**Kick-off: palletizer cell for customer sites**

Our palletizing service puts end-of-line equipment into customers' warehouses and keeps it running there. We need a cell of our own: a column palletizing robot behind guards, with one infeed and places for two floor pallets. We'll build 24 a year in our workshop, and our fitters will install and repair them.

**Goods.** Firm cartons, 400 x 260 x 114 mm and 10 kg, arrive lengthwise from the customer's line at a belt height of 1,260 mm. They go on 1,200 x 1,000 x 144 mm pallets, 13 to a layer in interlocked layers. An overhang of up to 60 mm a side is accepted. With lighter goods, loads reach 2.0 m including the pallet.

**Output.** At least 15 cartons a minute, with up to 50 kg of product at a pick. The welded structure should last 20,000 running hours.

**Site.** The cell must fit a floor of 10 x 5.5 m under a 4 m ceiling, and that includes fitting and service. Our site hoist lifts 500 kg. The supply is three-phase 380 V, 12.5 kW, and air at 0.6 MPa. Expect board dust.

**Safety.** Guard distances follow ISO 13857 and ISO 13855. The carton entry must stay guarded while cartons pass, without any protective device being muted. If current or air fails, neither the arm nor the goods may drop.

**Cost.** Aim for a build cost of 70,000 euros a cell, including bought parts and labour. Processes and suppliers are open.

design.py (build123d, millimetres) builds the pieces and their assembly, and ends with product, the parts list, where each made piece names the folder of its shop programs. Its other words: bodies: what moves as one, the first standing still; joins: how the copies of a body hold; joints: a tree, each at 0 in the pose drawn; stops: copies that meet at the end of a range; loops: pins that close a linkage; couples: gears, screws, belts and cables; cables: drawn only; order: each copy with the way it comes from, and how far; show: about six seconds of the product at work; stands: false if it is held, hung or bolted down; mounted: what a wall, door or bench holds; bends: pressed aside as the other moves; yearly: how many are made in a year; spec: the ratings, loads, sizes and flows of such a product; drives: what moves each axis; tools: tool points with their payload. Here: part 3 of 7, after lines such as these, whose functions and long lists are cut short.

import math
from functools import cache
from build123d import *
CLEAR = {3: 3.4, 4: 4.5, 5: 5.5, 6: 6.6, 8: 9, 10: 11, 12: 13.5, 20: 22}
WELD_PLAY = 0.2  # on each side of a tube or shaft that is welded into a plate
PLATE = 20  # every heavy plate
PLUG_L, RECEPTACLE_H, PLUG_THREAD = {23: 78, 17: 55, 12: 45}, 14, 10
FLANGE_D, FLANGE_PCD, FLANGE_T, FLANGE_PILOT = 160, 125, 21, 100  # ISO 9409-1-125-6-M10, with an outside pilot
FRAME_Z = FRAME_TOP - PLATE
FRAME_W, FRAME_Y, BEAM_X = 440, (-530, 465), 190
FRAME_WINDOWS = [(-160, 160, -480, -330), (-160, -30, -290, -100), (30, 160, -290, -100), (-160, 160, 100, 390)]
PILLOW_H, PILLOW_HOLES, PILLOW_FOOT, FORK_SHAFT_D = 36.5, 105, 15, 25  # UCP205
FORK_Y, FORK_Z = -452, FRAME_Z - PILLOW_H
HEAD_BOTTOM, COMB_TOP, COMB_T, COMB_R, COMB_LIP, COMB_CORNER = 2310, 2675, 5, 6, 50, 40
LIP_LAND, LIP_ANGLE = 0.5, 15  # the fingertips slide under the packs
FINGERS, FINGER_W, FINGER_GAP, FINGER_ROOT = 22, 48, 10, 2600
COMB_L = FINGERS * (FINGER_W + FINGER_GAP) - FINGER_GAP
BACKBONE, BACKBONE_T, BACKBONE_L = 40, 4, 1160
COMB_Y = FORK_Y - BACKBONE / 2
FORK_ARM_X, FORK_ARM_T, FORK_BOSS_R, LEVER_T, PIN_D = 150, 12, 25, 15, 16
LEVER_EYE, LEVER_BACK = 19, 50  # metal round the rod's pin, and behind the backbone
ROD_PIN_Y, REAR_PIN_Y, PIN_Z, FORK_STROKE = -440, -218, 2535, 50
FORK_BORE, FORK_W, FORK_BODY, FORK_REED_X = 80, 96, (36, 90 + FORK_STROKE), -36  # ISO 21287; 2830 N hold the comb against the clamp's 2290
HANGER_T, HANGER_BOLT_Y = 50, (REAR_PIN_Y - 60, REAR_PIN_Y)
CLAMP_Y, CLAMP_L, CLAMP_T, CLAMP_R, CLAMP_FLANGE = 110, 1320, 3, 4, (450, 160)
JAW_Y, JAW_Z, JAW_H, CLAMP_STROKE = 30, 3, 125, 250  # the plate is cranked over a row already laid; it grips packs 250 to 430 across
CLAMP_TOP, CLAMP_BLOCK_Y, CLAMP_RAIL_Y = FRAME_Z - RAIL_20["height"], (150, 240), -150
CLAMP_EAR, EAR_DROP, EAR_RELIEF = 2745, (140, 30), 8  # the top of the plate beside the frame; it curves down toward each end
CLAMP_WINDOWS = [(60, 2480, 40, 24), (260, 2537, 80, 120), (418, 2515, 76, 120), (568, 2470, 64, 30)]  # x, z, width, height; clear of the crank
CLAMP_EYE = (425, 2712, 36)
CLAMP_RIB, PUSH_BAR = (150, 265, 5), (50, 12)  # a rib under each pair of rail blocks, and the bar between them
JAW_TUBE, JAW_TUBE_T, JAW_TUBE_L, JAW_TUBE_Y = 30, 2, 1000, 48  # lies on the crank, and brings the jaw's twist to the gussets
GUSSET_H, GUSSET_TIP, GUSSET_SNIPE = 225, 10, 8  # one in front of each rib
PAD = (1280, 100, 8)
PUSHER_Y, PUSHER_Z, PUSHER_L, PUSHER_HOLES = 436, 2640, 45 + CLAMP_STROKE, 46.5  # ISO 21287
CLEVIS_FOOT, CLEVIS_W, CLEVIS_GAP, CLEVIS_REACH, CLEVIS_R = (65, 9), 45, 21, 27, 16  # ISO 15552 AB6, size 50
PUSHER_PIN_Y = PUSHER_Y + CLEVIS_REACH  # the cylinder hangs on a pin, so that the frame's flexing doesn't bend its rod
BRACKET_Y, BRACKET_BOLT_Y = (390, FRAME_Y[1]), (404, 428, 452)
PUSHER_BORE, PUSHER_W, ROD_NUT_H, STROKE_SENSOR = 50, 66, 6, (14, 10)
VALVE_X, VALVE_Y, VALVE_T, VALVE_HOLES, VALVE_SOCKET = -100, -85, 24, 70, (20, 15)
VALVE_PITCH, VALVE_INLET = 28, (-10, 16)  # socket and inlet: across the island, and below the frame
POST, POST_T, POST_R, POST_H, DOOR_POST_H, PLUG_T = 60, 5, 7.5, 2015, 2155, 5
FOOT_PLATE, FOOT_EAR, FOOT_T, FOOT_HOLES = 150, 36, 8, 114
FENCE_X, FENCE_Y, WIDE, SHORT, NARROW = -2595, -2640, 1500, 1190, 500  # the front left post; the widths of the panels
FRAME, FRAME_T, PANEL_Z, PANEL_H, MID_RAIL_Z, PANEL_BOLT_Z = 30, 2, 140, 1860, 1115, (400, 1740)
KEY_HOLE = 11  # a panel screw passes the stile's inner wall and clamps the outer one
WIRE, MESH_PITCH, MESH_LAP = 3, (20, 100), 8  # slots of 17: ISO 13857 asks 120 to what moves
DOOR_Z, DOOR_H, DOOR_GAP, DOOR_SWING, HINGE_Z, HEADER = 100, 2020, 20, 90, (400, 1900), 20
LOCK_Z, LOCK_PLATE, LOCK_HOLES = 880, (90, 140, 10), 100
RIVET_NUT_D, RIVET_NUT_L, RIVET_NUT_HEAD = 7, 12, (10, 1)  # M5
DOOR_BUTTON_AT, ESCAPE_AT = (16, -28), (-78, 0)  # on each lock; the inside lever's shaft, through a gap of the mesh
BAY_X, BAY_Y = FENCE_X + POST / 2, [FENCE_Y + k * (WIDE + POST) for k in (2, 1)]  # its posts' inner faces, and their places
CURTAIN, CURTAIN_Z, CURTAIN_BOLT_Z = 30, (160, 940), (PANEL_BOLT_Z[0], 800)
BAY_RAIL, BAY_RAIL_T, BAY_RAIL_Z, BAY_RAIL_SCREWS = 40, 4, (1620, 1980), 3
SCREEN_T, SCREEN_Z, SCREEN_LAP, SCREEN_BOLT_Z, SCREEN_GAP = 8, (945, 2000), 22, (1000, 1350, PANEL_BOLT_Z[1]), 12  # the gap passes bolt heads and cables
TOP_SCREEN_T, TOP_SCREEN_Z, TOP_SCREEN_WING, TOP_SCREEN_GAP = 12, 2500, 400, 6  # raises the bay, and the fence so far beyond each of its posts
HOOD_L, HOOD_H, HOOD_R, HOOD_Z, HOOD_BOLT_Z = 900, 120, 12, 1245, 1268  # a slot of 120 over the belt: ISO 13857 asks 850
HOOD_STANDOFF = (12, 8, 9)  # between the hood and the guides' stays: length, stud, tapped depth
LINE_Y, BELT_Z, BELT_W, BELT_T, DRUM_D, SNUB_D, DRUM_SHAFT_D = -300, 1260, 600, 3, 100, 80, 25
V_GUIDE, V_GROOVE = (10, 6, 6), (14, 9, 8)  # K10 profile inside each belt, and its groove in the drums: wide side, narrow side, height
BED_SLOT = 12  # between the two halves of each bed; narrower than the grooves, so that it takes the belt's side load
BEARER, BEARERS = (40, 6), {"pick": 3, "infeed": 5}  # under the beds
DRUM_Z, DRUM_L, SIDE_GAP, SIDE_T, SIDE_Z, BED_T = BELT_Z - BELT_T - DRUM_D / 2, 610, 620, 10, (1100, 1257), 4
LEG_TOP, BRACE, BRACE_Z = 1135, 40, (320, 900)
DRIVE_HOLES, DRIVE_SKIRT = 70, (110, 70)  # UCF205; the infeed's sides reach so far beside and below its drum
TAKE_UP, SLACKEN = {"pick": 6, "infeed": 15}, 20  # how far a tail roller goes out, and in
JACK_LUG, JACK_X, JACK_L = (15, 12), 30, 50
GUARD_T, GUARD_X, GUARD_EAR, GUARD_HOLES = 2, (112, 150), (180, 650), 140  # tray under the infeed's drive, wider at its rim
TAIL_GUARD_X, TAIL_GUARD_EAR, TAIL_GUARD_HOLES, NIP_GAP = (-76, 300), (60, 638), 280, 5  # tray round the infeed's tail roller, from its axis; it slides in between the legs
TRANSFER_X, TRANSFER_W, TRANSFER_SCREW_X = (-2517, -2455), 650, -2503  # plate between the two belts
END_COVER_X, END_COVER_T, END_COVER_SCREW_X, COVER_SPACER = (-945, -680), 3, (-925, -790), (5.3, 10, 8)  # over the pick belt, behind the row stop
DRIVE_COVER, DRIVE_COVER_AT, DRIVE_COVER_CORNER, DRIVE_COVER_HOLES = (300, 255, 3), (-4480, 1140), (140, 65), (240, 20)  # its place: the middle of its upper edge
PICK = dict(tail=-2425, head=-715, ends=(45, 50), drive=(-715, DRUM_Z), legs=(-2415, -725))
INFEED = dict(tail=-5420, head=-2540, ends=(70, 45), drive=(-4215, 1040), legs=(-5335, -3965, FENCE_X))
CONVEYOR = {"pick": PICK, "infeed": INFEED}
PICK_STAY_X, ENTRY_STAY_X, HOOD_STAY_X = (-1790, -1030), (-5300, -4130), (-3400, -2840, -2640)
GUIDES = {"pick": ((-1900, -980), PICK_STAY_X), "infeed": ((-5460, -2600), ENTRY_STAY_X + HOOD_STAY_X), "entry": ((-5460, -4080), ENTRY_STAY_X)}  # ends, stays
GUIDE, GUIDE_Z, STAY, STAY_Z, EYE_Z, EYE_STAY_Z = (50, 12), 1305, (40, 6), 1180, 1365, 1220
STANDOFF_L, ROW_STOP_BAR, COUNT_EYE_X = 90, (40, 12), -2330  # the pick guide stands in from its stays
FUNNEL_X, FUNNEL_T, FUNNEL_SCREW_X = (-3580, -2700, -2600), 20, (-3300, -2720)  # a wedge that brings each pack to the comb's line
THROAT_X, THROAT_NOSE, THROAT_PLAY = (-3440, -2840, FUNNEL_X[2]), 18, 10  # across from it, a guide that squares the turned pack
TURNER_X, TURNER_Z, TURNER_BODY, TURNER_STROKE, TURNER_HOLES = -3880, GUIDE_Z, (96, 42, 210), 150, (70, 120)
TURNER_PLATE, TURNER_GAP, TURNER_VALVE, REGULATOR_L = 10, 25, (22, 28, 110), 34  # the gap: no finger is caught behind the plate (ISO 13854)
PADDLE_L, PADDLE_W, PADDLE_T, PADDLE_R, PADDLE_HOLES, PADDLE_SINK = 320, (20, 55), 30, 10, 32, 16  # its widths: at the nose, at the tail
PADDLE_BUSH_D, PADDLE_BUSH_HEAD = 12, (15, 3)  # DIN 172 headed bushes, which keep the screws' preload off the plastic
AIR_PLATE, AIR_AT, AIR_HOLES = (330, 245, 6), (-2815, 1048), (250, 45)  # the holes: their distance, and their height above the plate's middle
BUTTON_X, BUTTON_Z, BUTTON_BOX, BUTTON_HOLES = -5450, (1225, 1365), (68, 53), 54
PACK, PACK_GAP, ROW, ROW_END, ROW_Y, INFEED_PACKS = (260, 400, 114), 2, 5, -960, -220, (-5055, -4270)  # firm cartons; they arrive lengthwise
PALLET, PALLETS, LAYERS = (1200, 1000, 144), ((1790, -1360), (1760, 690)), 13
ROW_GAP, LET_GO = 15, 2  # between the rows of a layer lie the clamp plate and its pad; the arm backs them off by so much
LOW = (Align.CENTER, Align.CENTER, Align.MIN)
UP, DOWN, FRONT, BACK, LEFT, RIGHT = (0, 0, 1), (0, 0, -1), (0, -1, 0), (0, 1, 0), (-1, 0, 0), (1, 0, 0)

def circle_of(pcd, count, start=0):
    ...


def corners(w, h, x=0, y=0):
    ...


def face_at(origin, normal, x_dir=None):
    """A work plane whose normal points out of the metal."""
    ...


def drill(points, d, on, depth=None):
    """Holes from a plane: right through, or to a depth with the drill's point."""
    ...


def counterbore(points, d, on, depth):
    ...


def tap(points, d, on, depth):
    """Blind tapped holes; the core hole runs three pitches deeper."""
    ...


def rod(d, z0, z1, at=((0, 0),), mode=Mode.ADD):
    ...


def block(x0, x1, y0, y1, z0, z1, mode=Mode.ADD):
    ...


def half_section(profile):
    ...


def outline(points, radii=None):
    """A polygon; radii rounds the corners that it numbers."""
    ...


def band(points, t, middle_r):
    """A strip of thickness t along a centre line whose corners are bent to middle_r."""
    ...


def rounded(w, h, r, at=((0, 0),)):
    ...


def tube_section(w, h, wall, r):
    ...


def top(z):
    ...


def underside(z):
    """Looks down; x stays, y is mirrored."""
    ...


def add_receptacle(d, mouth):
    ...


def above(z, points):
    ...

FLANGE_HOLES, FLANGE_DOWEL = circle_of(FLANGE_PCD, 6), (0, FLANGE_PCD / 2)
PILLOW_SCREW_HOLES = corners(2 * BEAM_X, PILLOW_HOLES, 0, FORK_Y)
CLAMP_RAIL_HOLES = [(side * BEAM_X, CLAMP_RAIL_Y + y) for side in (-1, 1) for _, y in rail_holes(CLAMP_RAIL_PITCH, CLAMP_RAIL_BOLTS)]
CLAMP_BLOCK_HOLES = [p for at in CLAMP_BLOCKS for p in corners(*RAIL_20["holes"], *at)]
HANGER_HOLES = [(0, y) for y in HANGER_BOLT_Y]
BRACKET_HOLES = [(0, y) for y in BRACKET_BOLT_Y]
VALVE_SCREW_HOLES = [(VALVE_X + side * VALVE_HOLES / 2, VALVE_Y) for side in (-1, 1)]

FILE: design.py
def make_head_frame():
    with BuildPart() as frame:
        extrude(rounded(FRAME_W, FRAME_Y[1] - FRAME_Y[0], 12, [(0, sum(FRAME_Y) / 2)]), PLATE)
        for x0, x1, y0, y1 in FRAME_WINDOWS:
            extrude(rounded(x1 - x0, y1 - y0, 15, [((x0 + x1) / 2, (y0 + y1) / 2)]), PLATE, mode=Mode.SUBTRACT)
        drill([(0, 0)], FLANGE_PILOT, top(PLATE))
        drill(FLANGE_HOLES + HANGER_HOLES, CLEAR[10], top(PLATE))
        drill([*PILLOW_SCREW_HOLES, FLANGE_DOWEL], 10, top(PLATE))
        drill(CLAMP_RAIL_HOLES + VALVE_SCREW_HOLES, 5, top(PLATE))
        drill(BRACKET_HOLES, CLEAR[8], top(PLATE))
    return frame.part


@cache
def make_pillow_block():
    """UCP205; its shaft lies along z, its foot toward +y."""
    with BuildPart() as housing:
        block(-70, 70, PILLOW_H - PILLOW_FOOT, PILLOW_H, -19, 19)
        extrude(outline([(-38, PILLOW_H - PILLOW_FOOT), (-34, 0), (34, 0), (38, PILLOW_H - PILLOW_FOOT)]), 12, both=True)
        rod(69, -13, 13)
        rod(34.1, -20, 20, mode=Mode.SUBTRACT)
        drill([(side * PILLOW_HOLES / 2, 0) for side in (-1, 1)], CLEAR[10], face_at((0, PILLOW_H, 0), BACK))
    return housing.part


INSERT_SCREW_SEAT = face_at((FORK_SHAFT_D / 2 + 8, 0, 17), RIGHT)


@cache
def make_bearing_insert():
    with BuildPart() as insert:
        revolve(half_section([(FORK_SHAFT_D, -14), (34, -14), (34, 13.1), (38, 13.1), (38, 21), (FORK_SHAFT_D, 21)]), Axis.Z)
        counterbore([(0, 0)], 6, INSERT_SCREW_SEAT, 10)
    return insert.part


# Comb and clamp plate: x is the head's y, y runs along the row, z is the height above the fingers' undersides.
COMB_LINE = [(COMB_Y - COMB_T / 2, COMB_TOP), (COMB_Y - COMB_T / 2, HEAD_BOTTOM + COMB_T / 2), (COMB_Y + COMB_LIP, HEAD_BOTTOM + COMB_T / 2)]
CLAMP_LINE = [(CLAMP_Y + CLAMP_FLANGE[1], CLAMP_TOP - CLAMP_T / 2), (CLAMP_Y + CLAMP_T / 2, CLAMP_TOP - CLAMP_T / 2),
              (CLAMP_Y + CLAMP_T / 2, HEAD_BOTTOM + JAW_H + CLAMP_T / 2), (JAW_Y + CLAMP_T / 2, HEAD_BOTTOM + JAW_H + CLAMP_T / 2),
              (JAW_Y + CLAMP_T / 2, HEAD_BOTTOM + JAW_Z)]
COMB_LINE, CLAMP_LINE = above(HEAD_BOTTOM, COMB_LINE), above(HEAD_BOTTOM, CLAMP_LINE)


def lead_in(tip, side, t):
    """Bevels a lip that points toward side * x, so that it slides under a pack."""
    run = (t - LIP_LAND) / math.tan(math.radians(LIP_ANGLE))
    extrude(Plane.XZ * outline([(tip, LIP_LAND), (tip, t), (tip - side * run, t)]), CLAMP_L, both=True, mode=Mode.SUBTRACT)


def make_comb():
    root, high, end = FINGER_ROOT - HEAD_BOTTOM, COMB_TOP - HEAD_BOTTOM, COMB_L / 2
    with BuildPart() as comb:
        extrude(Plane.XZ * band(COMB_LINE, COMB_T, COMB_R + COMB_T / 2), end, both=True)
        with BuildSketch(face_at((COMB_Y - COMB_T, 0, 0), RIGHT)):
            with GridLocations(FINGER_W + FINGER_GAP, 1, FINGERS - 1, 1):
                SlotOverall(2 * root, FINGER_GAP, rotation=90)
            with Locations((-end, high), (end, high)):
                RegularPolygon(COMB_CORNER, 4)
        extrude(amount=2 * COMB_LIP, mode=Mode.SUBTRACT)
        lead_in(COMB_Y + COMB_LIP, 1, COMB_T)
    return comb.part


def make_backbone():
    with BuildPart() as tube:
        extrude(tube_section(BACKBONE, BACKBONE, BACKBONE_T, 2 * BACKBONE_T), BACKBONE_L / 2, both=True)
    return tube.part


def make_fork_shaft():
    with BuildPart() as shaft:
        rod(FORK_SHAFT_D, -FRAME_W / 2, FRAME_W / 2)
    return shaft.part


def make_fork_arm():
    drop = FORK_Z - COMB_TOP
    with BuildPart() as arm:
        with BuildSketch():
            Circle(FORK_BOSS_R)
            Polygon((-FORK_BOSS_R, 0), (-16, -drop), (16, -drop), (FORK_BOSS_R, 0), align=None)
            Circle(FORK_SHAFT_D / 2 + WELD_PLAY, mode=Mode.SUBTRACT)
        extrude(amount=FORK_ARM_T)
    return arm.part


def make_fork_lever():
    """One plate from the rod's pin, which is the origin, to the shaft. It is welded round the shaft and round three walls of the backbone."""
    (x, y), eye, r = (FORK_Y - ROD_PIN_Y, FORK_Z - PIN_Z), LEVER_EYE, 2 * BACKBONE_T
    toe, tube, low, high = x - BACKBONE / 2 + r, x + BACKBONE / 2, COMB_TOP - BACKBONE - PIN_Z - WELD_PLAY, COMB_TOP - PIN_Z + WELD_PLAY
    edge = [(-eye, -eye), (eye, -eye), (eye, eye), (tube + LEVER_BACK, low), (tube + LEVER_BACK, high), (tube, y + FORK_BOSS_R), (x - FORK_BOSS_R, y + FORK_BOSS_R)]
    notch = [(x - FORK_BOSS_R, high + FORK_BOSS_R), (toe, high), (tube, high), (tube, low), (toe, low), (-eye, eye)]
    with BuildPart() as lever:
        extrude(outline(edge + notch, {0: 18, 1: 18, 3: 40, 4: 40, 5: 20, 6: 20, 7: 20, 9: r, 10: r}), LEVER_T, dir=UP)
        drill([(0, 0)], PIN_D, top(LEVER_T))
        drill([(x, y)], FORK_SHAFT_D + 2 * WELD_PLAY, top(LEVER_T))
    return lever.part


def hanger_outline():
    """The origin is the cylinder's rear pin."""
    high, front = FRAME_Z - PIN_Z, HANGER_BOLT_Y[0] - 18 - REAR_PIN_Y
    return outline([(front, high), (front, high - 35), (-17, 55), (-17, -17), (17, -17), (17, high)], {2: 15, 3: 16, 4: 16})


def make_cylinder_hanger():
    with BuildPart() as hanger:
        extrude(hanger_outline(), HANGER_T / 2, both=True)
        drill([(0, 0)], PIN_D, top(HANGER_T))
        tap([(y - REAR_PIN_Y, 0) for y in HANGER_BOLT_Y], 10, face_at((0, FRAME_Z - PIN_Z, 0), BACK), 23)
    return hanger.part


FORK_PINS, PIN_GRIP, PIN_GROOVE = REAR_PIN_Y - ROD_PIN_Y, (90, 32), (12, 1.35)
FORK_PISTON = (FORK_BODY[0] + 17, FORK_BODY[0] + 37)
FORK_REED_Z = [sum(FORK_PISTON) / 2 + out for out in (0, FORK_STROKE)]


def make_fork_barrel():
    """With rear clevis; z runs from the rear pin along the rod, the ports face -x."""
    back, nose = FORK_BODY
    with BuildPart() as barrel:
        extrude(top(back) * rounded(FORK_W, FORK_W, 8), nose - back)
        extrude(top(22) * rounded(FORK_W - 3, FORK_W - 3, 8), back - 22)
        block(-PIN_GRIP[0] / 2, PIN_GRIP[0] / 2, -16, 16, -16, 22)
        block(-HANGER_T / 2 - 0.1, HANGER_T / 2 + 0.1, -16, 16, -16, 22, Mode.SUBTRACT)
        drill([(0, 0)], PIN_D, face_at((FORK_W, 0, 0), RIGHT))
        rod(FORK_BORE, FORK_PISTON[0], FORK_PISTON[1] + FORK_STROKE, mode=Mode.SUBTRACT)
        rod(20, FORK_PISTON[0], nose, mode=Mode.SUBTRACT)
    return barrel.part


def make_fork_rod():
    """Piston, rod and ISO 8140 clevis."""
    with BuildPart() as piston:
        rod(FORK_BORE - 0.06, *FORK_PISTON)
        rod(19.94, FORK_PISTON[1], FORK_PINS - 64)
        rod(26, FORK_PINS - 64, FORK_PINS - 42)
        block(-PIN_GRIP[1] / 2, PIN_GRIP[1] / 2, -16, 16, FORK_PINS - 42, FORK_PINS + 16)
        block(-8, 8, -16, 16, FORK_PINS - 32, FORK_PINS + 16, Mode.SUBTRACT)
        drill([(0, 0)], PIN_D, face_at((40, 0, FORK_PINS), RIGHT))
    return piston.part


def make_clevis_pin(grip):
    d, (root, w), z = PIN_D - 0.05, PIN_GROOVE, -grip - 0.2
    with BuildPart() as pin:
        revolve(half_section([(0, z - 5), (d, z - 5, 1), (d, z - w), (root, z - w), (root, z), (d, z), (d, 0), (22, 0), (22, 4, 1), (0, 4)]), Axis.Z)
    return pin.part


EAR_ROOT = CLAMP_TOP - CLAMP_T - CLAMP_R - EAR_RELIEF


def clamp_ear(side):
    """The plate beside its top flange; x along the row, y the height."""
    a, b, (run, drop) = side * (CLAMP_FLANGE[0] / 2 + EAR_RELIEF), side * CLAMP_L / 2, EAR_DROP
    with BuildSketch() as ear:
        with BuildLine():
            Polyline((b, CLAMP_EAR - drop), (b, EAR_ROOT), (a, EAR_ROOT), (a, CLAMP_EAR), (b - side * run, CLAMP_EAR))
            TangentArc((b - side * run, CLAMP_EAR), (b, CLAMP_EAR - drop), tangent=(side, 0))
        make_face()
    return ear.sketch


def make_clamp_plate():
    """Flat where it meets the row, so that it can stand between two rows; only the comb reaches under the packs."""
    face, half = face_at((CLAMP_Y + CLAMP_T, 0, -HEAD_BOTTOM), RIGHT), CLAMP_FLANGE[0] / 2
    with BuildPart() as plate:
        extrude(Plane.XZ * band(CLAMP_LINE, CLAMP_T, CLAMP_R + CLAMP_T / 2), CLAMP_L / 2, both=True)
        for side, (y0, y1) in ((-1, (-CLAMP_L, -half)), (1, (half, CLAMP_L))):
            block(0, FRAME_Y[1], y0, y1, EAR_ROOT - HEAD_BOTTOM, FRAME_Z - HEAD_BOTTOM, Mode.SUBTRACT)
            extrude(face * clamp_ear(side), CLAMP_T, dir=LEFT)
        for x, z, w, h in CLAMP_WINDOWS:
            extrude(face * rounded(w, h, 8, [(-x, z), (x, z)]), -CLAMP_T, mode=Mode.SUBTRACT)
        drill([(side * CLAMP_EYE[0], CLAMP_EYE[1]) for side in (-1, 1)], CLAMP_EYE[2], face)
        drill([(0, PUSHER_Z)], CLEAR[12], face)
        counterbore([(y, x) for x, y in CLAMP_BLOCK_HOLES], CLEAR[5], top(CLAMP_TOP - HEAD_BOTTOM), CLAMP_T)
    return plate.part


def make_push_bar():
    (h, t), half = PUSH_BAR, BEAM_X - CLAMP_RIB[2] / 2
    with BuildPart() as bar:
        block(-half, half, -h / 2, h / 2, 0, t)
        drill([(0, 0)], CLEAR[12], top(t))
    return bar.part


def make_clamp_rib():
    w, h, t = CLAMP_RIB
    with BuildPart() as rib:
        extrude(outline([(0, -8), (0, -h), (10, -h), (w, -15), (w, 0), (8, 0)]), t, dir=UP)
    return rib.part


def make_jaw_gusset():
    """Hooks over the jaw's tube; the origin is the corner between the clamp plate and its crank."""
    (near, far), high, tip = (JAW_TUBE_Y - CLAMP_Y + side * (JAW_TUBE / 2 + WELD_PLAY) for side in (-1, 1)), JAW_TUBE, GUSSET_TIP
    edge = [(far, 0), (-GUSSET_SNIPE, 0), (0, GUSSET_SNIPE), (0, GUSSET_H), (-tip, GUSSET_H), (near - tip, high + tip), (near - tip, JAW_TUBE_T)]
    notch = [(near, JAW_TUBE_T), (near, high), (far, high)]
    with BuildPart() as gusset:
        extrude(outline(edge + notch, {5: 20, 8: 2 * JAW_TUBE_T, 9: 2 * JAW_TUBE_T}), CLAMP_RIB[2], dir=UP)
    return gusset.part


def make_grip_pad():
    with BuildPart() as pad:
        extrude(rounded(*PAD[:2], 5), PAD[2])
    return pad.part


BRACKET_TOP = face_at((0, FRAME_Z - PUSHER_Z, PLATE / 2), BACK)
BRACKET_TAPS = [(y - PUSHER_PIN_Y, 0) for y in BRACKET_BOLT_Y]


def make_pusher_bracket():
    """The origin is the clamp cylinder's pin; x runs toward the frame's rear edge."""
    (near, far), high, eye = (y - PUSHER_PIN_Y for y in BRACKET_Y), FRAME_Z - PUSHER_Z, CLEVIS_R
    edge = [(near, high), (near, high - 30), (-eye, 50), (-eye, -eye), (eye, -eye), (eye, 50), (far, high)]
    with BuildPart() as bracket:
        extrude(outline(edge, {2: 20, 3: 15, 4: 15, 5: 40}), PLATE, dir=UP)
        drill([(0, 0)], PIN_D, top(PLATE))
        tap(BRACKET_TAPS, 8, BRACKET_TOP, 18)
    return bracket.part


def make_pusher_clevis():
    """z = 0 lies on the cylinder's back."""
    size, t = CLEVIS_FOOT
    with BuildPart() as clevis:
        extrude(rounded(size, size, 5), -t)
        block(-CLEVIS_W / 2, CLEVIS_W / 2, -CLEVIS_R, CLEVIS_R, -CLEVIS_REACH, -t)
        with Locations(face_at((0, 0, -CLEVIS_REACH), RIGHT)):
            Cylinder(CLEVIS_R, CLEVIS_W)
        block(-CLEVIS_GAP / 2, CLEVIS_GAP / 2, -size, size, -2 * CLEVIS_REACH, -t, Mode.SUBTRACT)
        drill([(0, 0)], PIN_D, face_at((CLEVIS_W, 0, -CLEVIS_REACH), RIGHT))
        counterbore(corners(PUSHER_HOLES, PUSHER_HOLES), CLEAR[8], top(0), t)
    return clevis.part


def make_pusher_barrel():
    """z runs from its back along the rod. The sensor on its top reads the piston's place along the whole stroke, so that a missing or crooked row shows."""
    with BuildPart() as barrel:
        extrude(rounded(PUSHER_W, PUSHER_W, 5), PUSHER_L)
        extrude(face_at((0, PUSHER_W / 2, PUSHER_L / 2), BACK) * rounded(STROKE_SENSOR[0], CLAMP_STROKE + 20, 3), STROKE_SENSOR[1])
        rod(PUSHER_BORE, PISTON_Z[0], PISTON_Z[1] + CLAMP_STROKE, mode=Mode.SUBTRACT)
        rod(16, PISTON_Z[0], PUSHER_L, mode=Mode.SUBTRACT)
        counterbore(corners(PUSHER_HOLES, PUSHER_HOLES), 8, underside(0), 18)
    return barrel.part


PISTON_Z, ROD_SHOULDER, ROD_THREAD = (15, 29), PUSHER_L + 8, 32  # the thread is ordered extended: it takes two nuts, the push bar and the plate


def make_pusher_rod():
    with BuildPart() as piston:
        (a, b), d, end = PISTON_Z, PUSHER_BORE - 0.06, ROD_SHOULDER + ROD_THREAD
        revolve(half_section([(0, a), (d, a), (d, b), (15.94, b), (15.94, ROD_SHOULDER), (12, ROD_SHOULDER), (12, end, 0.6), (0, end)]), Axis.Z)
    return piston.part


VALVE_RECEPTACLE = face_at((VALVE_SOCKET[0], 12 + RECEPTACLE_H, -VALVE_SOCKET[1]), BACK)


def make_valve_island():
    """Two 5/3 valves with piloted check valves, and a 3/2 valve that vents the clamp behind its check valve; z = 0 lies under the frame."""
    with BuildPart() as island:
        block(-45, 45, -115, 12, -VALVE_T, 0)
        add_receptacle(12, VALVE_RECEPTACLE)
        for x in (-VALVE_PITCH, 0, VALVE_PITCH):
            block(x - 11, x + 11, -110, -22, 0, 22)
            block(x - 9, x + 9, -108, -84, 22, 28)
        block(45, 60, -80, -50, 4 - VALVE_T, -4)  # pressure switch
        drill([(side * VALVE_HOLES / 2, 0) for side in (-1, 1)], CLEAR[5], top(0))
    return island.part


@cache
def make_reed_switch():
    with BuildPart() as switch:
        block(-3, 3, -14, 14, 0, 6)
    return switch.part


# ================================================================ Fence and doors

FOOT_ANCHORS = circle_of(FOOT_HOLES, 4)
STILE_HOLES = [(0, z - PANEL_Z) for z in PANEL_BOLT_Z]


@cache
def make_tube(size, wall, length, r=None):
    with BuildPart() as tube:
        extrude(tube_section(size, size, wall, r or 2 * wall), length)
    return tube.part


@cache
def make_post(height):
    with BuildPart() as post:
        extrude(tube_section(POST, POST, POST_T, POST_R), height - FOOT_T)
        for way in (FRONT, RIGHT):
            drill([(0, z - FOOT_T) for z in PANEL_BOLT_Z], 5, face_at(Vector(way) * POST / 2, way))
    return post.part


INNER_FACE = face_at((0, POST / 2, 0), BACK, LEFT)
BAY_POST_HOLES = [(0, z - FOOT_T) for z in CURTAIN_BOLT_Z + SCREEN_BOLT_Z if z not in PANEL_BOLT_Z]
BAY_RAIL_FACE, BAY_RAIL_HOLES = face_at((0, BAY_RAIL / 2, 0), BACK, LEFT), [(0, WIDE * (k + 1) / (BAY_RAIL_SCREWS + 1)) for k in range(BAY_RAIL_SCREWS)]


def make_bay_post():
    """A fence post with more holes toward the cell, for the light curtain and the screen."""
    with BuildPart() as post:
        add(make_post(POST_H))
        counterbore(BAY_POST_HOLES, 5, INNER_FACE, POST_T)
    return post.part


def make_bay_rail():
    with BuildPart() as rail:
        extrude(tube_section(BAY_RAIL, BAY_RAIL, BAY_RAIL_T, 2 * BAY_RAIL_T), WIDE)
        drill(BAY_RAIL_HOLES, 5, BAY_RAIL_FACE)
    return rail.part


@cache
def make_foot_plate():
    with BuildPart() as plate:
        with BuildSketch():
            RectangleRounded(POST + 16, POST + 16, 10)
            for turn in (0, 90):
                SlotOverall(FOOT_PLATE, FOOT_EAR, rotation=turn)
        extrude(amount=FOOT_T)
        drill(FOOT_ANCHORS, CLEAR[12], top(FOOT_T))
    return plate.part


@cache
def make_tube_plug():
    inside = POST - 2 * POST_T
    with BuildPart() as plug:
        extrude(rounded(POST, POST, POST_R), PLUG_T)
        extrude(rounded(inside, inside, POST_R - POST_T), -15)
    return plug.part


@cache
def make_panel_stile():
    with BuildPart() as stile:
        extrude(tube_section(FRAME, FRAME, FRAME_T, 2 * FRAME_T), PANEL_H)
        drill(STILE_HOLES, CLEAR[5], face_at((FRAME / 2, 0, 0), RIGHT))
        counterbore(STILE_HOLES, KEY_HOLE, face_at((FRAME / 2, 0, 0), RIGHT), FRAME_T)
    return stile.part


def make_panel_rail(width):
    return make_tube(FRAME, FRAME_T, width - 2 * FRAME)


HANDLE_HOLES = [(0, LOCK_Z + side * LOCK_HOLES / 2) for side in (-1, 1)]


def make_lock_stile():
    with BuildPart() as stile:
        extrude(tube_section(FRAME, FRAME, FRAME_T, 2 * FRAME_T), DOOR_H)
        counterbore(above(DOOR_Z, HANDLE_HOLES), RIVET_NUT_D, face_at((0, -FRAME / 2, 0), FRONT), FRAME_T)
    return stile.part


@cache
def make_rivet_nut():
    (head, t), d, end = RIVET_NUT_HEAD, RIVET_NUT_D, -RIVET_NUT_L
    with BuildPart() as nut:
        revolve(half_section([(5, end), (d, end, 0.4), (d, 0), (head, 0), (head, t), (CLEAR[5], t), (CLEAR[5], end + 7), (5, end + 7)]), Axis.Z)
    return nut.part


@cache
def make_mesh(width, height):
    """Welded wire mesh for a frame of that size; the origin is the frame's corner."""
    edge = FRAME - MESH_LAP
    w, h = width - 2 * edge, height - 2 * edge
    across, up = round(w / MESH_PITCH[0]), round(h / MESH_PITCH[1])
    dx, dy = (w - WIRE) / across, (h - WIRE) / up
    frame = lambda x, y, a, b: Wire.make_polygon([(x, y), (x + a, y), (x + a, y + b), (x, y + b)])
    gaps = [frame(edge + WIRE + i * dx, edge + WIRE + j * dy, dx - WIRE, dy - WIRE) for i in range(across) for j in range(up)]
    with BuildPart() as mesh:
        extrude(Face(frame(edge, edge, w, h), gaps), WIRE, dir=UP, clean=False)
    return mesh.part


def make_hinge_leaf():
    """The post's half, with the pin on z and a stop for the open door; the post's face is at y = 15."""
    with BuildPart() as leaf:
        block(-25, 10, 10, FRAME / 2, -50, 0)
        block(-25, -FRAME / 2, -DOOR_GAP - 18, FRAME / 2, -50, 0)
        block(-FRAME / 2, 0, -10, 10, -50, 0)
        rod(20, -50, 0)
        rod(11.9, 0, 52)
        rod(16, 50.2, 54)
    return leaf.part


def make_hinge_eye():
    with BuildPart() as eye:
        rod(20, 0, 50)
        block(0, DOOR_GAP, -5, 5, 0, 50)
        rod(12, 0, 50, mode=Mode.SUBTRACT)
    return eye.part


def make_lock_plate():
    w, h, t = LOCK_PLATE
    with BuildPart() as plate:
        extrude(outline([(0, -h / 2), (w, -h / 2), (w, h / 2), (0, h / 2)], {1: 8, 2: 8}), t)
        drill([(w / 2, side * LOCK_HOLES / 2) for side in (-1, 1)], 6, top(t))
    return plate.part


def make_door_lock():
    with BuildPart() as lock:
        extrude(rounded(70, 130, 6), 40)
        counterbore([(-18, 0)], 18, top(40), 22)
        drill([(0, side * LOCK_HOLES / 2) for side in (-1, 1)], CLEAR[6], top(40))
        rod(20, 40, 46, [(16, 20)])  # access request
        counterbore([DOOR_BUTTON_AT], 22, top(40), 18)
    return lock.part

def make_door_handle():
    """The origin is on the stile's face; the arm carries the lock's pin."""
    reach = POST / 2 - DOOR_GAP + FRAME / 2 + LOCK_PLATE[0] / 2 - 18
    with BuildPart() as handle:
        block(-6, FRAME / 2, -80, 80, 0, WIRE + 1)
        extrude(top(WIRE + 1) * rounded(140, 160, 8, [(FRAME / 2 - 70, 0)]), 45)
        block(0, reach + 12, -20, 20, 11, 24)
        rod(12, -8, 11, [(reach, 0)])
        extrude(top(WIRE + 46) * rounded(22, 110, 8, [(-70, 0)]), 35)
        block(-82, -58, -38, 38, WIRE + 46, WIRE + 68, Mode.SUBTRACT)
        drill(above(LOCK_Z, HANDLE_HOLES), CLEAR[5], top(WIRE + 46))
        counterbore(above(LOCK_Z, HANDLE_HOLES), RIVET_NUT_HEAD[0] + 0.5, underside(0), RIVET_NUT_HEAD[1])
        counterbore([ESCAPE_AT], 8, underside(WIRE + 1), 16)
    return handle.part


@cache
def make_escape_lever():
    """Draws the lock's bolt from inside the cell, with or without current; z = 0 lies on the handle's back. Here it doesn't turn"""
    with BuildPart() as lever:
        revolve(half_section([(0, 12), (8, 12, 0.6), (8, 0), (14, 0), (14, -60), (0, -60)]), Axis.Z)
        with BuildSketch(top(-72)), Locations((-50, 0)):
            SlotCenterToCenter(100, 22)
        extrude(amount=14)
    return lever.part


CURTAIN_HOLES = [(0, z) for z in CURTAIN_BOLT_Z]


@cache
def make_curtain(side):
    """z = 0 lies on the post, y is up, and the lenses look toward side * x."""
    half, (low, high) = CURTAIN / 2, CURTAIN_Z
    with BuildPart() as bar:
        block(-half, half, low, high, 0, CURTAIN)
        block(side * half - 1, side * half + 1, low + 15, high - 15, 8, CURTAIN - 8, Mode.SUBTRACT)
        drill(CURTAIN_HOLES, CLEAR[5], top(CURTAIN))
    return bar.part


# ================================================================ Conveyors. Their plates have x along the line and y up, as in the cell.

SNUB_X, SNUB_Z = (DRUM_D + SNUB_D) / 2 + BELT_T, DRUM_Z - (DRUM_D + SNUB_D) / 2 - BELT_T
SNUBS = [(INFEED["drive"][0] + side * SNUB_X, SNUB_Z) for side in (-1, 1)]
IDLERS = [(PICK["tail"], DRUM_Z), (INFEED["tail"], DRUM_Z), (INFEED["head"], DRUM_Z)]
SIDE_OUT, SHOULDER_D = SIDE_GAP / 2 + SIDE_T, 30
LEG_Y = SIDE_OUT + POST / 2
SKIRT_Z = INFEED["drive"][1] - DRIVE_SKIRT[1]
SKIRT_EDGE = face_at((INFEED["drive"][0], SKIRT_Z, SIDE_T / 2), FRONT)
RETURN_Z, GUARD_W = DRUM_Z - DRUM_D / 2 - BELT_T, SIDE_GAP - 4
TAIL_GUARD_MID, TAIL_GUARD_HALF = INFEED["tail"] + sum(TAIL_GUARD_X) / 2, (TAIL_GUARD_X[1] - TAIL_GUARD_X[0]) / 2
TAIL_EDGE, TRANSFER_EDGE = face_at((TAIL_GUARD_MID, SIDE_Z[0], SIDE_T / 2), FRONT), face_at((TRANSFER_SCREW_X, SIDE_Z[1], SIDE_T / 2), BACK)
TRANSFER_HOLES = [(TRANSFER_SCREW_X, side * (SIDE_GAP + SIDE_T) / 2) for side in (-1, 1)]
TOP_EDGE, END_COVER_HOLES = face_at((0, SIDE_Z[1], SIDE_T / 2), BACK), [(x, y) for x in END_COVER_SCREW_X for _, y in TRANSFER_HOLES]
DRIVE_COVER_SCREWS = [(DRIVE_COVER_AT[0] + side * DRIVE_COVER_HOLES[0] / 2, DRIVE_COVER_AT[1] - DRIVE_COVER_HOLES[1]) for side in (-1, 1)]
LEG_HOLES = [(0, SCREEN_BOLT_Z[0] - FOOT_T)]


@cache
def make_infeed_leg():
    """Tapped for the screen, which lies on the last pair."""
    with BuildPart() as leg:
        extrude(tube_section(POST, POST, POST_T, POST_R), LEG_TOP - FOOT_T)
        counterbore(LEG_HOLES, 5, INNER_FACE, POST_T)
    return leg.part


def tray_line(floor, rim, first, second):
    return [(-rim, first), (-floor, -GUARD_T / 2), (floor, -GUARD_T / 2), (rim, second)]


GUARDS = {  # centre line, ears, their places, screw holes
    "drive": (tray_line(*GUARD_X, *[RETURN_Z - NIP_GAP - SKIRT_Z] * 2), GUARD_EAR, [(0, 0)], corners(GUARD_HOLES, SIDE_GAP + SIDE_T)),
    "tail": (tray_line(TAIL_GUARD_HALF, TAIL_GUARD_HALF, SIDE_Z[1] - SIDE_Z[0], RETURN_Z - NIP_GAP - SIDE_Z[0]), TAIL_GUARD_EAR,
             [(side * TAIL_GUARD_HOLES / 2, 0) for side in (-1, 1)], corners(TAIL_GUARD_HOLES, SIDE_GAP + SIDE_T)),
}


def make_conveyor_side(name):
    c, (a, b) = CONVEYOR[name], DRIVE_SKIRT
    (x, z), (low, high), x0, x1 = c["drive"], SIDE_Z, c["tail"] - c["ends"][0], c["head"] + c["ends"][1]
    with BuildPart() as side:
        if name == "pick":
            extrude(outline([(x0, low), (x1, low), (x1, high), (x0, high)], {1: 8, 2: 4}), SIDE_T)
            extrude(rounded(100, SHOULDER_D + 2, SHOULDER_D / 2, [(x + 34, z)]), SIDE_T, mode=Mode.SUBTRACT)
            tap([(at, 0) for at in END_COVER_SCREW_X], 5, TOP_EDGE, 12)
        else:
            extrude(outline([(x0, low), (x - 150, low), (x - a, z - b), (x + a, z - b), (x + 150, low), (x1, low), (x1, high), (x0, high)],
                            {0: 8, 2: 15, 3: 15, 7: 8}), SIDE_T)
            extrude(rounded(SHOULDER_D + 2, 140, SHOULDER_D / 2, [(x, z - 54)]), SIDE_T, mode=Mode.SUBTRACT)
            drill([*SNUBS, (c["head"], DRUM_Z)], CLEAR[10], top(SIDE_T))
            for apart, edge in ((GUARD_HOLES, SKIRT_EDGE), (TAIL_GUARD_HOLES, TAIL_EDGE)):
                tap([(side * apart / 2, 0) for side in (-1, 1)], 5, edge, 12)
            tap([(0, 0)], 5, TRANSFER_EDGE, 12)
            drill(DRIVE_COVER_SCREWS, 5, top(SIDE_T))
        with BuildSketch(), Locations((c["tail"] + (SLACKEN - TAKE_UP[name]) / 2, DRUM_Z)):
            SlotCenterToCenter(SLACKEN + TAKE_UP[name], CLEAR[10])
        extrude(amount=SIDE_T, mode=Mode.SUBTRACT)
        drill(corners(DRIVE_HOLES, DRIVE_HOLES, x, z), 10, top(SIDE_T))
    return side.part


def guard_holes(name):
    """The tail guard's ears are narrow, and have notches for their screws."""
    with BuildSketch() as holes:
        for x, y in GUARDS[name][3]:
            with Locations((x, y)):
                Circle(CLEAR[5] / 2)
                if name == "tail":
                    Rectangle(CLEAR[5], SIDE_T, align=(Align.CENTER, Align.MIN if y > 0 else Align.MAX))
    return holes.sketch


def make_nip_guard(name):
    """Covers the nips of the snub rollers or of the tail roller, which lie outside the fence; z is up from the sides' lower edges."""
    line, ear, ears, _ = GUARDS[name]
    with BuildPart() as guard:
        extrude(Plane.XZ * band(line, GUARD_T, 1.5 * GUARD_T), GUARD_W / 2, both=True)
        extrude(rounded(*ear, 3 if name == "tail" else 6, ears), -GUARD_T)
        extrude(guard_holes(name), -GUARD_T, mode=Mode.SUBTRACT)
    return guard.part


def make_transfer_plate():
    with BuildPart() as plate:
        extrude(rounded(TRANSFER_X[1] - TRANSFER_X[0], TRANSFER_W, 4, [(sum(TRANSFER_X) / 2, 0)]), BELT_T)
        drill(TRANSFER_HOLES, CLEAR[5], top(BELT_T))
    return plate.part


def make_end_cover():
    with BuildPart() as cover:
        extrude(rounded(END_COVER_X[1] - END_COVER_X[0], TRANSFER_W, 4, [(sum(END_COVER_X) / 2, 0)]), END_COVER_T)
        drill(END_COVER_HOLES, CLEAR[5], top(END_COVER_T))
    return cover.part


def make_drive_cover():
    """Hangs beside the infeed's drive, where its drum comes out."""
    (w, h, t), (x, z), (run, rise) = DRIVE_COVER, DRIVE_COVER_AT, DRIVE_COVER_CORNER
    with BuildPart() as cover:
        extrude(outline([(x - w / 2, z - h + rise), (x - w / 2 + run, z - h), (x + w / 2, z - h), (x + w / 2, z), (x - w / 2, z)], dict.fromkeys(range(5), 8)), t, dir=UP)
        drill(DRIVE_COVER_SCREWS, CLEAR[5], top(t))
    return cover.part


@cache
def make_jack_lug():
    """Its screw, along z, pushes the head of a tail roller's bolt."""
    size, length = JACK_LUG
    with BuildPart() as lug:
        Box(size, size, length, align=LOW)
        drill([(0, 0)], 6, top(length))
    return lug.part


def bed_ends(name):
    return CONVEYOR[name]["tail"] + 90, CONVEYOR[name]["head"] - 90


def make_slider_bed(name):
    """One half; the belt's guide runs along its edge."""
    with BuildPart() as bed:
        block(*bed_ends(name), 0, (SIDE_GAP - BED_SLOT) / 2, 0, BED_T)
    return bed.part


@cache
def make_bed_bearer():
    """Notched for the belt's guide; y = 0 lies under the bed."""
    (h, t), (wide, _, deep) = BEARER, V_GROOVE
    with BuildPart() as bearer:
        block(-SIDE_GAP / 2, SIDE_GAP / 2, -h, 0, 0, t)
        extrude(rounded(wide + 6, 2 * deep, 3), t, mode=Mode.SUBTRACT)
    return bearer.part


def belt_face(name, out):
    c, r = CONVEYOR[name], DRUM_D / 2 + out
    with BuildSketch() as shape:
        with Locations(((c["tail"] + c["head"]) / 2, DRUM_Z)):
            SlotCenterToCenter(c["head"] - c["tail"], 2 * r)
        if name == "infeed":
            with Locations(c["drive"]):
                Circle(r)
                Rectangle(2 * r, DRUM_Z - c["drive"][1], align=(Align.CENTER, Align.MIN))
            fillet([v for v in shape.vertices() if abs(v.Y - DRUM_Z + r) < 0.01 and abs(v.X - c["drive"][0]) < DRUM_D], SNUB_D / 2 + BELT_T - out)
    return shape.sketch


def make_belt(name):
    (wide, narrow, high), inside = V_GUIDE, belt_face(name, 0)
    guide = face_at((CONVEYOR[name]["tail"], BELT_Z - BELT_T, 0), RIGHT) * outline([(0, -wide / 2), (0, wide / 2), (-high, narrow / 2), (-high, -narrow / 2)])
    with BuildPart() as belt:
        extrude(belt_face(name, BELT_T), BELT_W / 2, both=True)
        extrude(inside, BELT_W / 2, both=True, mode=Mode.SUBTRACT)
        sweep(guide, inside.wire())
    return belt.part


def roller_face(d, grooved=True):
    """The groove tracks the belt by its guide; the belt's edges run free."""
    a, (wide, narrow, deep) = DRUM_L / 2, V_GROOVE
    groove = [(d, -wide / 2), (d - 2 * deep, -narrow / 2), (d - 2 * deep, narrow / 2), (d, wide / 2)] if grooved else []
    return [(d, -a), *groove, (d, a)]


@cache
def make_roller(d, grooved=True):
    a = DRUM_L / 2
    hub = [(d - 6, 15), (d - 24, 15), (d - 24, -15), (d - 6, -15)] if grooved else []
    with BuildPart() as roller:
        revolve(half_section([(20.1, -a), *roller_face(d, grooved), (20.1, a), (20.1, a - 20), (d - 6, a - 20), *hub, (d - 6, 20 - a), (20.1, 20 - a)]), Axis.Z)
    return roller.part


@cache
def make_roller_axle():
    a, b = SIDE_GAP / 2, DRUM_L / 2 - 20.1
    with BuildPart() as axle:
        revolve(half_section([(10, -a), (20, -a), (20, -b), (26, -b), (26, 2 - b), (20, 2 - b), (20, b - 2), (26, b - 2), (26, b), (20, b), (20, a),
                              (10, a), (10, a - 20), (0, a - 20), (0, 20 - a), (10, 20 - a)]), Axis.Z)
    return axle.part


GEARMOTOR_NECK, GEARMOTOR_W = 80, 90


@cache
def make_drive_drum():
    a, d, end = DRUM_L / 2, DRUM_SHAFT_D - 0.02, SIDE_OUT + GEARMOTOR_NECK + GEARMOTOR_W
    with BuildPart() as drum:
        revolve(half_section([(0, -SIDE_OUT - 36), (d, -SIDE_OUT - 36, 1), (d, -SIDE_OUT - 2), (SHOULDER_D, -SIDE_OUT - 2), (SHOULDER_D, -a),
                              *roller_face(DRUM_D), (SHOULDER_D, a), (SHOULDER_D, SIDE_OUT + GEARMOTOR_NECK),
                              (d, SIDE_OUT + GEARMOTOR_NECK), (d, end, 1), (0, end)]), Axis.Z)
        block(0, d / 2 + 3, -4, 4, end - 60, end - 10)  # key 8 x 7
    return drum.part


@cache
def make_flange_bearing():
    with BuildPart() as housing:
        extrude(rounded(95, 95, 10), 14)
        rod(62, 14, 27)
        revolve(half_section([(0, 0), (34.1, 0), (34.1, 8), (44.1, 15), (34.1, 22), (34.1, 27), (0, 27)]), Axis.Z, mode=Mode.SUBTRACT)
        drill(corners(DRIVE_HOLES, DRIVE_HOLES), CLEAR[10], top(14))
    return housing.part


@cache
def make_flange_insert():
    with BuildPart() as insert:
        revolve(half_section([(DRUM_SHAFT_D, 2), (34, 2), (34, 8), (44, 15), (34, 22), (34, 35), (DRUM_SHAFT_D, 35)]), Axis.Z)
    return insert.part


@cache
def make_gearmotor(side):
    """Worm gearmotor; z = 0 is its flange, and the motor points toward side * x."""
    mid = GEARMOTOR_NECK + GEARMOTOR_W / 2
    with BuildPart() as case:
        extrude(rounded(95, 95, 10), 14)
        rod(58, 14, GEARMOTOR_NECK)
        extrude(top(GEARMOTOR_NECK) * rounded(120, 145, 18, [(0, -14)]), GEARMOTOR_W)
        with Locations(Pos(0, -45, mid) * Rot(0, side * 90, 0)):
            for d, z0, z1 in ((80, 50, 85), (124, 85, 95), (112, 95, 215), (124, 215, 265)):
                with Locations((0, 0, z0)):
                    Cylinder(d / 2, z1 - z0, align=LOW)
        block(side * 150 - 35, side * 150 + 35, 0, 40, mid - 35, mid + 35)  # terminal box
        rod(40.1, 0, 200, mode=Mode.SUBTRACT)
        rod(70.1, mid - 12.1, mid + 12.1, mode=Mode.SUBTRACT)
        drill(corners(DRIVE_HOLES, DRIVE_HOLES), CLEAR[10], top(14))
    return case.part


@cache
def make_gearmotor_output():
    a, b = GEARMOTOR_NECK, GEARMOTOR_NECK + GEARMOTOR_W
    with BuildPart() as hub:
        revolve(half_section([(DRUM_SHAFT_D, a, 0.5), (40, a), (40, (a + b) / 2 - 12), (70, (a + b) / 2 - 12), (70, (a + b) / 2 + 12),
                              (40, (a + b) / 2 + 12), (40, b), (DRUM_SHAFT_D, b)]), Axis.Z)
        block(0, DRUM_SHAFT_D / 2 + 3.3, -4, 4, a, b, Mode.SUBTRACT)
    return hub.part


STAY_ENDS = {"guide": (STAY_Z, GUIDE_Z + 25), "pick": (SIDE_Z[0], GUIDE_Z + 25), "eye": (EYE_STAY_Z, EYE_Z + 25)}


@cache
def make_guide_stay(kind="guide"):
    """z = 0 lies on the conveyor's side; y is up from STAY_Z."""
    w, t = STAY
    low, high = (z - STAY_Z for z in STAY_ENDS[kind])
    with BuildPart() as stay:
        extrude(outline([(-w / 2, low), (w / 2, low), (w / 2, high), (-w / 2, high)], {2: 6, 3: 6}), t)
        drill([(0, GUIDE_Z - STAY_Z)], CLEAR[5], top(t))
        if kind == "eye":
            drill([(0, EYE_Z - STAY_Z)], 12, top(t))
        if kind == "guide":
            drill([(0, HOOD_BOLT_Z - STAY_Z)], 5, top(t))
    return stay.part


def make_side_guide(name):
    (ends, stays), (h, t) = GUIDES[name], GUIDE
    with BuildPart() as guide:
        block(*ends, -h / 2, h / 2, 0, t)
        drill([(x, 0) for x in stays], 5, top(t))
        if name == "infeed":
            drill([(x, 0) for x in FUNNEL_SCREW_X], CLEAR[5], top(t))
    return guide.part


@cache
def make_standoff(length=STANDOFF_L, stud_l=10, depth=14, d=5):
    """z = 0 is the shoulder of its stud."""
    with BuildPart() as standoff:
        with BuildSketch():
            RegularPolygon(d, 6, major_radius=False)
        extrude(amount=length)
        rod(d, -stud_l, 0)
        counterbore([(0, 0)], d, top(length), depth)
    return standoff.part


FUNNEL_W = ROW_Y - PACK[1] / 2 - LINE_Y + SIDE_OUT - GUIDE[1]
FUNNEL_EDGE = face_at((0, 0, FUNNEL_T / 2), FRONT)


def make_funnel():
    """y = 0 lies on the near guide. It is changed with the packs' length."""
    nose, knee, end = FUNNEL_X
    with BuildPart() as funnel:
        extrude(outline([(nose, 0), (end, 0), (end, FUNNEL_W), (knee, FUNNEL_W), (nose, 2)], {2: 10, 3: 200}), FUNNEL_T)
        tap([(x, 0) for x in FUNNEL_SCREW_X], 5, FUNNEL_EDGE, 20)
    return funnel.part


THROAT_W, THROAT_EDGE = LINE_Y + SIDE_OUT - ROW_Y - PACK[1] / 2 - THROAT_PLAY, face_at((0, 0, FUNNEL_T / 2), BACK)


def make_throat_guide():
    """y = 0 lies on the far stays."""
    nose, knee, end = THROAT_X
    with BuildPart() as guide:
        extrude(outline([(nose, 0), (nose, -THROAT_NOSE), (knee, -THROAT_W), (end, -THROAT_W), (end, 0)], {1: 10, 3: 10}), FUNNEL_T, dir=UP)
        tap([(x, 0) for x in HOOD_STAY_X], 5, THROAT_EDGE, 12)
    return guide.part


HOOD_IN, HOOD_TOP, HOOD_MID = SIDE_OUT + STAY[1] + HOOD_STANDOFF[0], BELT_Z + HOOD_H, BAY_X - HOOD_L / 2
HOOD_LINE = [(side * (HOOD_IN + SCREEN_T / 2), z) for side in (-1, 1) for z in (HOOD_TOP + SCREEN_T / 2, HOOD_Z)[::side]]
HOOD_HOLES = [(x - HOOD_MID, HOOD_BOLT_Z) for x in HOOD_STAY_X]
TOP_SCREEN_HOLES = [(BAY_Y[1] + POST / 2 + along - LINE_Y, z) for _, along in BAY_RAIL_HOLES for z in BAY_RAIL_Z]
SCREEN_HOLES = [*[(y - LINE_Y, z) for y in BAY_Y for z in SCREEN_BOLT_Z], *[(side * LEG_Y, SCREEN_BOLT_Z[0]) for side in (-1, 1)], *TOP_SCREEN_HOLES]


def make_hood():
    """x is across the line, y is up. Its holes are a size over, for the plastic's heat movement."""
    with BuildPart() as hood:
        extrude(band(HOOD_LINE, SCREEN_T, HOOD_R + SCREEN_T / 2), HOOD_L / 2, both=True)
        for x in (-HOOD_IN - SCREEN_T, HOOD_IN):
            counterbore(HOOD_HOLES, CLEAR[6], face_at((x, 0, 0), LEFT, UP), SCREEN_T)
    return hood.part


def make_bay_screen():
    """x is across the line, y is up. The conveyor's end passes through it; a tongue closes the room under the belt."""
    (y1, y0), (low, high), half, sill = (y - LINE_Y for y in BAY_Y), SCREEN_Z, SIDE_OUT + SCREEN_GAP, SIDE_Z[0] - NIP_GAP
    edge = [(SIDE_GAP / 2 - NIP_GAP, RETURN_Z - NIP_GAP), (SIDE_GAP / 2 - NIP_GAP, sill), (half, sill), (half, HOOD_TOP)]
    with BuildPart() as screen:
        extrude(rounded(y1 - y0 + 2 * SCREEN_LAP, high - low, 8, [((y0 + y1) / 2, (low + high) / 2)]), SCREEN_T)
        extrude(outline(edge + [(-x, z) for x, z in edge[::-1]], dict.fromkeys(range(8), 5)), SCREEN_T, dir=UP, mode=Mode.SUBTRACT)
        drill(SCREEN_HOLES, CLEAR[6], top(SCREEN_T))
    return screen.part


def make_top_screen():
    """x is across the line, y is up. It lies outside on both bay rails; its wings pass over the posts, and close down on the panels beside them."""
    mid, gap, low = sum(BAY_Y) / 2 - LINE_Y, TOP_SCREEN_GAP, BAY_RAIL_Z[0] - BAY_RAIL / 2
    inner, outer, end = WIDE / 2 - gap, WIDE / 2 + POST + gap, (WIDE + POST) / 2 + TOP_SCREEN_WING
    over_post, over_panel = POST_H + PLUG_T + gap, PANEL_Z + PANEL_H + gap
    half = [(inner, low), (inner, over_post), (outer, over_post), (outer, over_panel), (end, over_panel), (end, TOP_SCREEN_Z)]
    with BuildPart() as screen:
        extrude(outline([(mid + side * x, z) for side in (1, -1) for x, z in half[::side]], dict.fromkeys(range(12), 8)), TOP_SCREEN_T, dir=UP)
        drill(TOP_SCREEN_HOLES, CLEAR[6], top(TOP_SCREEN_T))
    return screen.part


# The turner's paddle runs out into the way of a pack's far corner, and the belt swings the pack round its nose. Its sloping face then
# brings the pack past 80 degrees, the funnel finishes the turn, and the throat guide squares it. For the row of three the paddle stays in.
# The turner stands outside the fence, so it works at 0.15 MPa (74 N) and keeps 25 from all that it passes.
TURNER_BACK, SHELF_Z, SHELF_KNEE = SIDE_OUT + TURNER_PLATE + TURNER_GAP + TURNER_BODY[2], TURNER_Z - TURNER_BODY[1] / 2, 47
SHELF_LINE = [(SIDE_OUT + STAY[1] / 2, STAY_Z), (SIDE_OUT + STAY[1] / 2, SHELF_Z - STAY[1] / 2 - SHELF_KNEE),
              (SIDE_OUT + STAY[1] / 2 + SHELF_KNEE, SHELF_Z - STAY[1] / 2), (TURNER_BACK, SHELF_Z - STAY[1] / 2)]
TURNER_INLET = face_at((0, (TURNER_BODY[1] + TURNER_VALVE[1]) / 2, 0), DOWN)
PADDLE_SCREW_HOLES, PADDLE_SEAT = [(side * PADDLE_HOLES / 2, 0) for side in (-1, 1)], face_at((0, -PADDLE_W[0], PADDLE_T / 2), FRONT)
TURNER_FOOT = face_at((0, -TURNER_BODY[1] / 2, TURNER_BODY[2] / 2), FRONT)
SHELF_HOLES, TURNER_GUIDES = corners(*TURNER_HOLES[::-1], TURNER_BACK - TURNER_BODY[2] / 2), [(side * 32, 0) for side in (-1, 1)]


def make_turner_shelf():
    """x is across the line, y is up."""
    with BuildPart() as shelf:
        extrude(band(SHELF_LINE, STAY[1], 1.5 * STAY[1]), TURNER_BODY[0] / 2, both=True)
        counterbore(SHELF_HOLES, CLEAR[6], face_at((0, SHELF_Z, 0), BACK), STAY[1])
    return shelf.part


def make_turner_barrel():
    """Guided cylinder, bore 25, with its valve on top; z runs from its back along the rods."""
    w, h, length = TURNER_BODY
    with BuildPart() as barrel:
        extrude(rounded(w, h, 3), length)
        block(-TURNER_VALVE[0] / 2, TURNER_VALVE[0] / 2, h / 2, h / 2 + TURNER_VALVE[1], 0, TURNER_VALVE[2])
        counterbore([(0, 0)], 10, TURNER_INLET, 9)
        rod(25, PISTON_Z[0], PISTON_Z[1] + TURNER_STROKE, mode=Mode.SUBTRACT)
        rod(12, PISTON_Z[0], length, mode=Mode.SUBTRACT)
        rod(16, 0, length, TURNER_GUIDES, Mode.SUBTRACT)
        counterbore(corners(*TURNER_HOLES), 6, TURNER_FOOT, 12)
    return barrel.part


PLATE_FACE = top(TURNER_BODY[2] + TURNER_GAP + TURNER_PLATE)


def make_turner_rod():
    """Piston, rods and their plate."""
    w, h, length = TURNER_BODY
    with BuildPart() as piston:
        rod(24.94, *PISTON_Z)
        rod(11.94, PISTON_Z[1], length + TURNER_GAP)
        rod(15.94, 2, length + TURNER_GAP, TURNER_GUIDES)
        extrude(PLATE_FACE * rounded(w - 4, h - 4, 3), -TURNER_PLATE)
        counterbore(PADDLE_SCREW_HOLES, 6, PLATE_FACE, TURNER_PLATE)
    return piston.part


def make_paddle():
    """y = 0 lies on the turner's plate; the nose points up the line."""
    half, (nose, tail) = PADDLE_L / 2, PADDLE_W
    with BuildPart() as paddle:
        extrude(outline([(-half, 0), (-half, -nose), (half, -tail), (half, 0)], {0: 3, 1: PADDLE_R, 2: PADDLE_R, 3: 3}), PADDLE_T, dir=UP)
        drill(PADDLE_SCREW_HOLES, PADDLE_BUSH_D, PADDLE_SEAT)
        counterbore(PADDLE_SCREW_HOLES, PADDLE_SINK, PADDLE_SEAT.offset(tail - nose), tail - nose + PADDLE_BUSH_HEAD[1])
    return paddle.part


def make_paddle_bush():
    """z = 0 lies under the screw's head; the shank is n6, and tight in the paddle."""
    head_d, head_t = PADDLE_BUSH_HEAD
    with BuildPart() as bush:
        rod(head_d, -head_t, 0)
        rod(PADDLE_BUSH_D + 0.02, -PADDLE_W[0], -head_t)
        chamfer(bush.edges().sort_by(Axis.Z)[0], 0.5)
        rod(CLEAR[6], -PADDLE_W[0], 0, mode=Mode.SUBTRACT)
    return bush.part


def make_regulator():
    with BuildPart() as regulator:
        with BuildSketch():
            RegularPolygon(8.5, 6, major_radius=False)
        extrude(amount=REGULATOR_L)
        rod(10, -7, 0)
        rod(4, -7, REGULATOR_L, mode=Mode.SUBTRACT)
    return regulator.part


AIR_SCREW_HOLES = [(side * AIR_HOLES[0] / 2, AIR_HOLES[1]) for side in (-1, 1)]


def make_air_plate():
    with BuildPart() as plate:
        extrude(rounded(*AIR_PLATE[:2], 8), AIR_PLATE[2])
        drill(AIR_SCREW_HOLES, 6, top(AIR_PLATE[2]))
    return plate.part


def make_air_unit():
    """From the inlet on: shut-off valve, filter with regulator and gauge, safety exhaust valve, pressure switch. The origin is on their axis."""
    with BuildPart() as unit:
        extrude(rounded(AIR_HOLES[0] + 24, 40, 6), 4)
        block(-110, 110, -30, 30, 4, 64)
        with Locations(face_at((0, 0, 34), BACK)):
            for x, d, y0, y1 in ((82, 34, 30, 56), (27, 44, 30, 100), (27, 46, -120, -30), (-28, 26, -100, -30)):
                rod(d, y0, y1, [(x, 0)])
        block(-52, -4, 30, 85, 14, 54)
        block(-100, -66, 30, 62, 18, 50)
        rod(42, 64, 84, [(27, 0)])
        drill(above(AIR_HOLES[1], AIR_SCREW_HOLES), CLEAR[6], top(4))
    return unit.part


BUTTON_SCREW_HOLES = [(side * BUTTON_HOLES / 2, side * BUTTON_HOLES / 2) for side in (-1, 1)]


def make_button_stay():
    """The origin is behind the button."""
    w, half, foot = STAY[0] / 2, BUTTON_BOX[0] / 2 + 3, BUTTON_Z[0] - BUTTON_Z[1]
    with BuildPart() as stay:
        extrude(outline([(-w, foot), (w, foot), (w, -2 * half), (half, -half), (half, half), (-half, half), (-half, -half), (-w, -2 * half)], {4: 6, 5: 6}),
                STAY[1], dir=UP)
        drill(BUTTON_SCREW_HOLES, 4, top(STAY[1]))
    return stay.part


def make_button_box():
    size, deep = BUTTON_BOX
    with BuildPart() as box:
        extrude(rounded(size, size, 5), deep)
        counterbore([(0, 0)], 22, top(deep), 18)
        drill(BUTTON_SCREW_HOLES, CLEAR[4], top(deep))
    return box.part


STOP_EYE = (ROW_Y - LINE_Y, 1325)  # in the middle of the row, whether its packs are turned or not


def make_row_stop():
    """Bridges the belt; x is across the line, y is up."""
    (h, t), a, b, foot, low, high = ROW_STOP_BAR, SIDE_OUT, SIDE_OUT + 25, SIDE_Z[1] - 50, BELT_Z + 5, BELT_Z + 90
    with BuildPart() as stop:
        extrude(outline([(-b, foot), (-a, foot), (-a, low), (a, low), (a, foot), (b, foot), (b, low + h), (-b, low + h)], {6: 6, 7: 6}), t)
        extrude(rounded(40, high - low, 6, [(ROW_Y - LINE_Y + 160 * k, (low + high) / 2) for k in (-1, 0, 1)]), t)
        drill([STOP_EYE], 12, top(t))
    return stop.part


@cache
def make_photo_eye():
    with BuildPart() as eye:
        rod(12, -STAY[1], 40)
        with BuildSketch():
            RegularPolygon(8.5, 6, major_radius=False)
        extrude(amount=4)
    return eye.part


# ================================================================ Goods and cabinet


@cache
def make_pack():
    with BuildPart() as pack:
        Box(*PACK, align=LOW)
        fillet(pack.edges(), 6)
    return pack.part


@cache
def make_pallet():
    (length, width, high), board = PALLET, 22
    with BuildPart() as pallet:
        with Locations((0, 0, high - board)), GridLocations(1, (width - 120) / 6, 1, 7):
            Box(length, 120, board, align=LOW)
        with Locations((0, 0, high - 2 * board)), GridLocations((length - 145) / 2, 1, 3, 1):
            Box(145, width, board, align=LOW)
        with GridLocations((length - 145) / 2, (width - 100) / 2, 3, 3):
            Box(145, 100, high - 2 * board, align=LOW)
        with GridLocations(1, (width - 100) / 2, 1, 3):
            Box(length, 100, board, align=LOW)
    return pallet.part


STACK_D = 2 * PACK[1] + PACK[0] + 2 * ROW_GAP
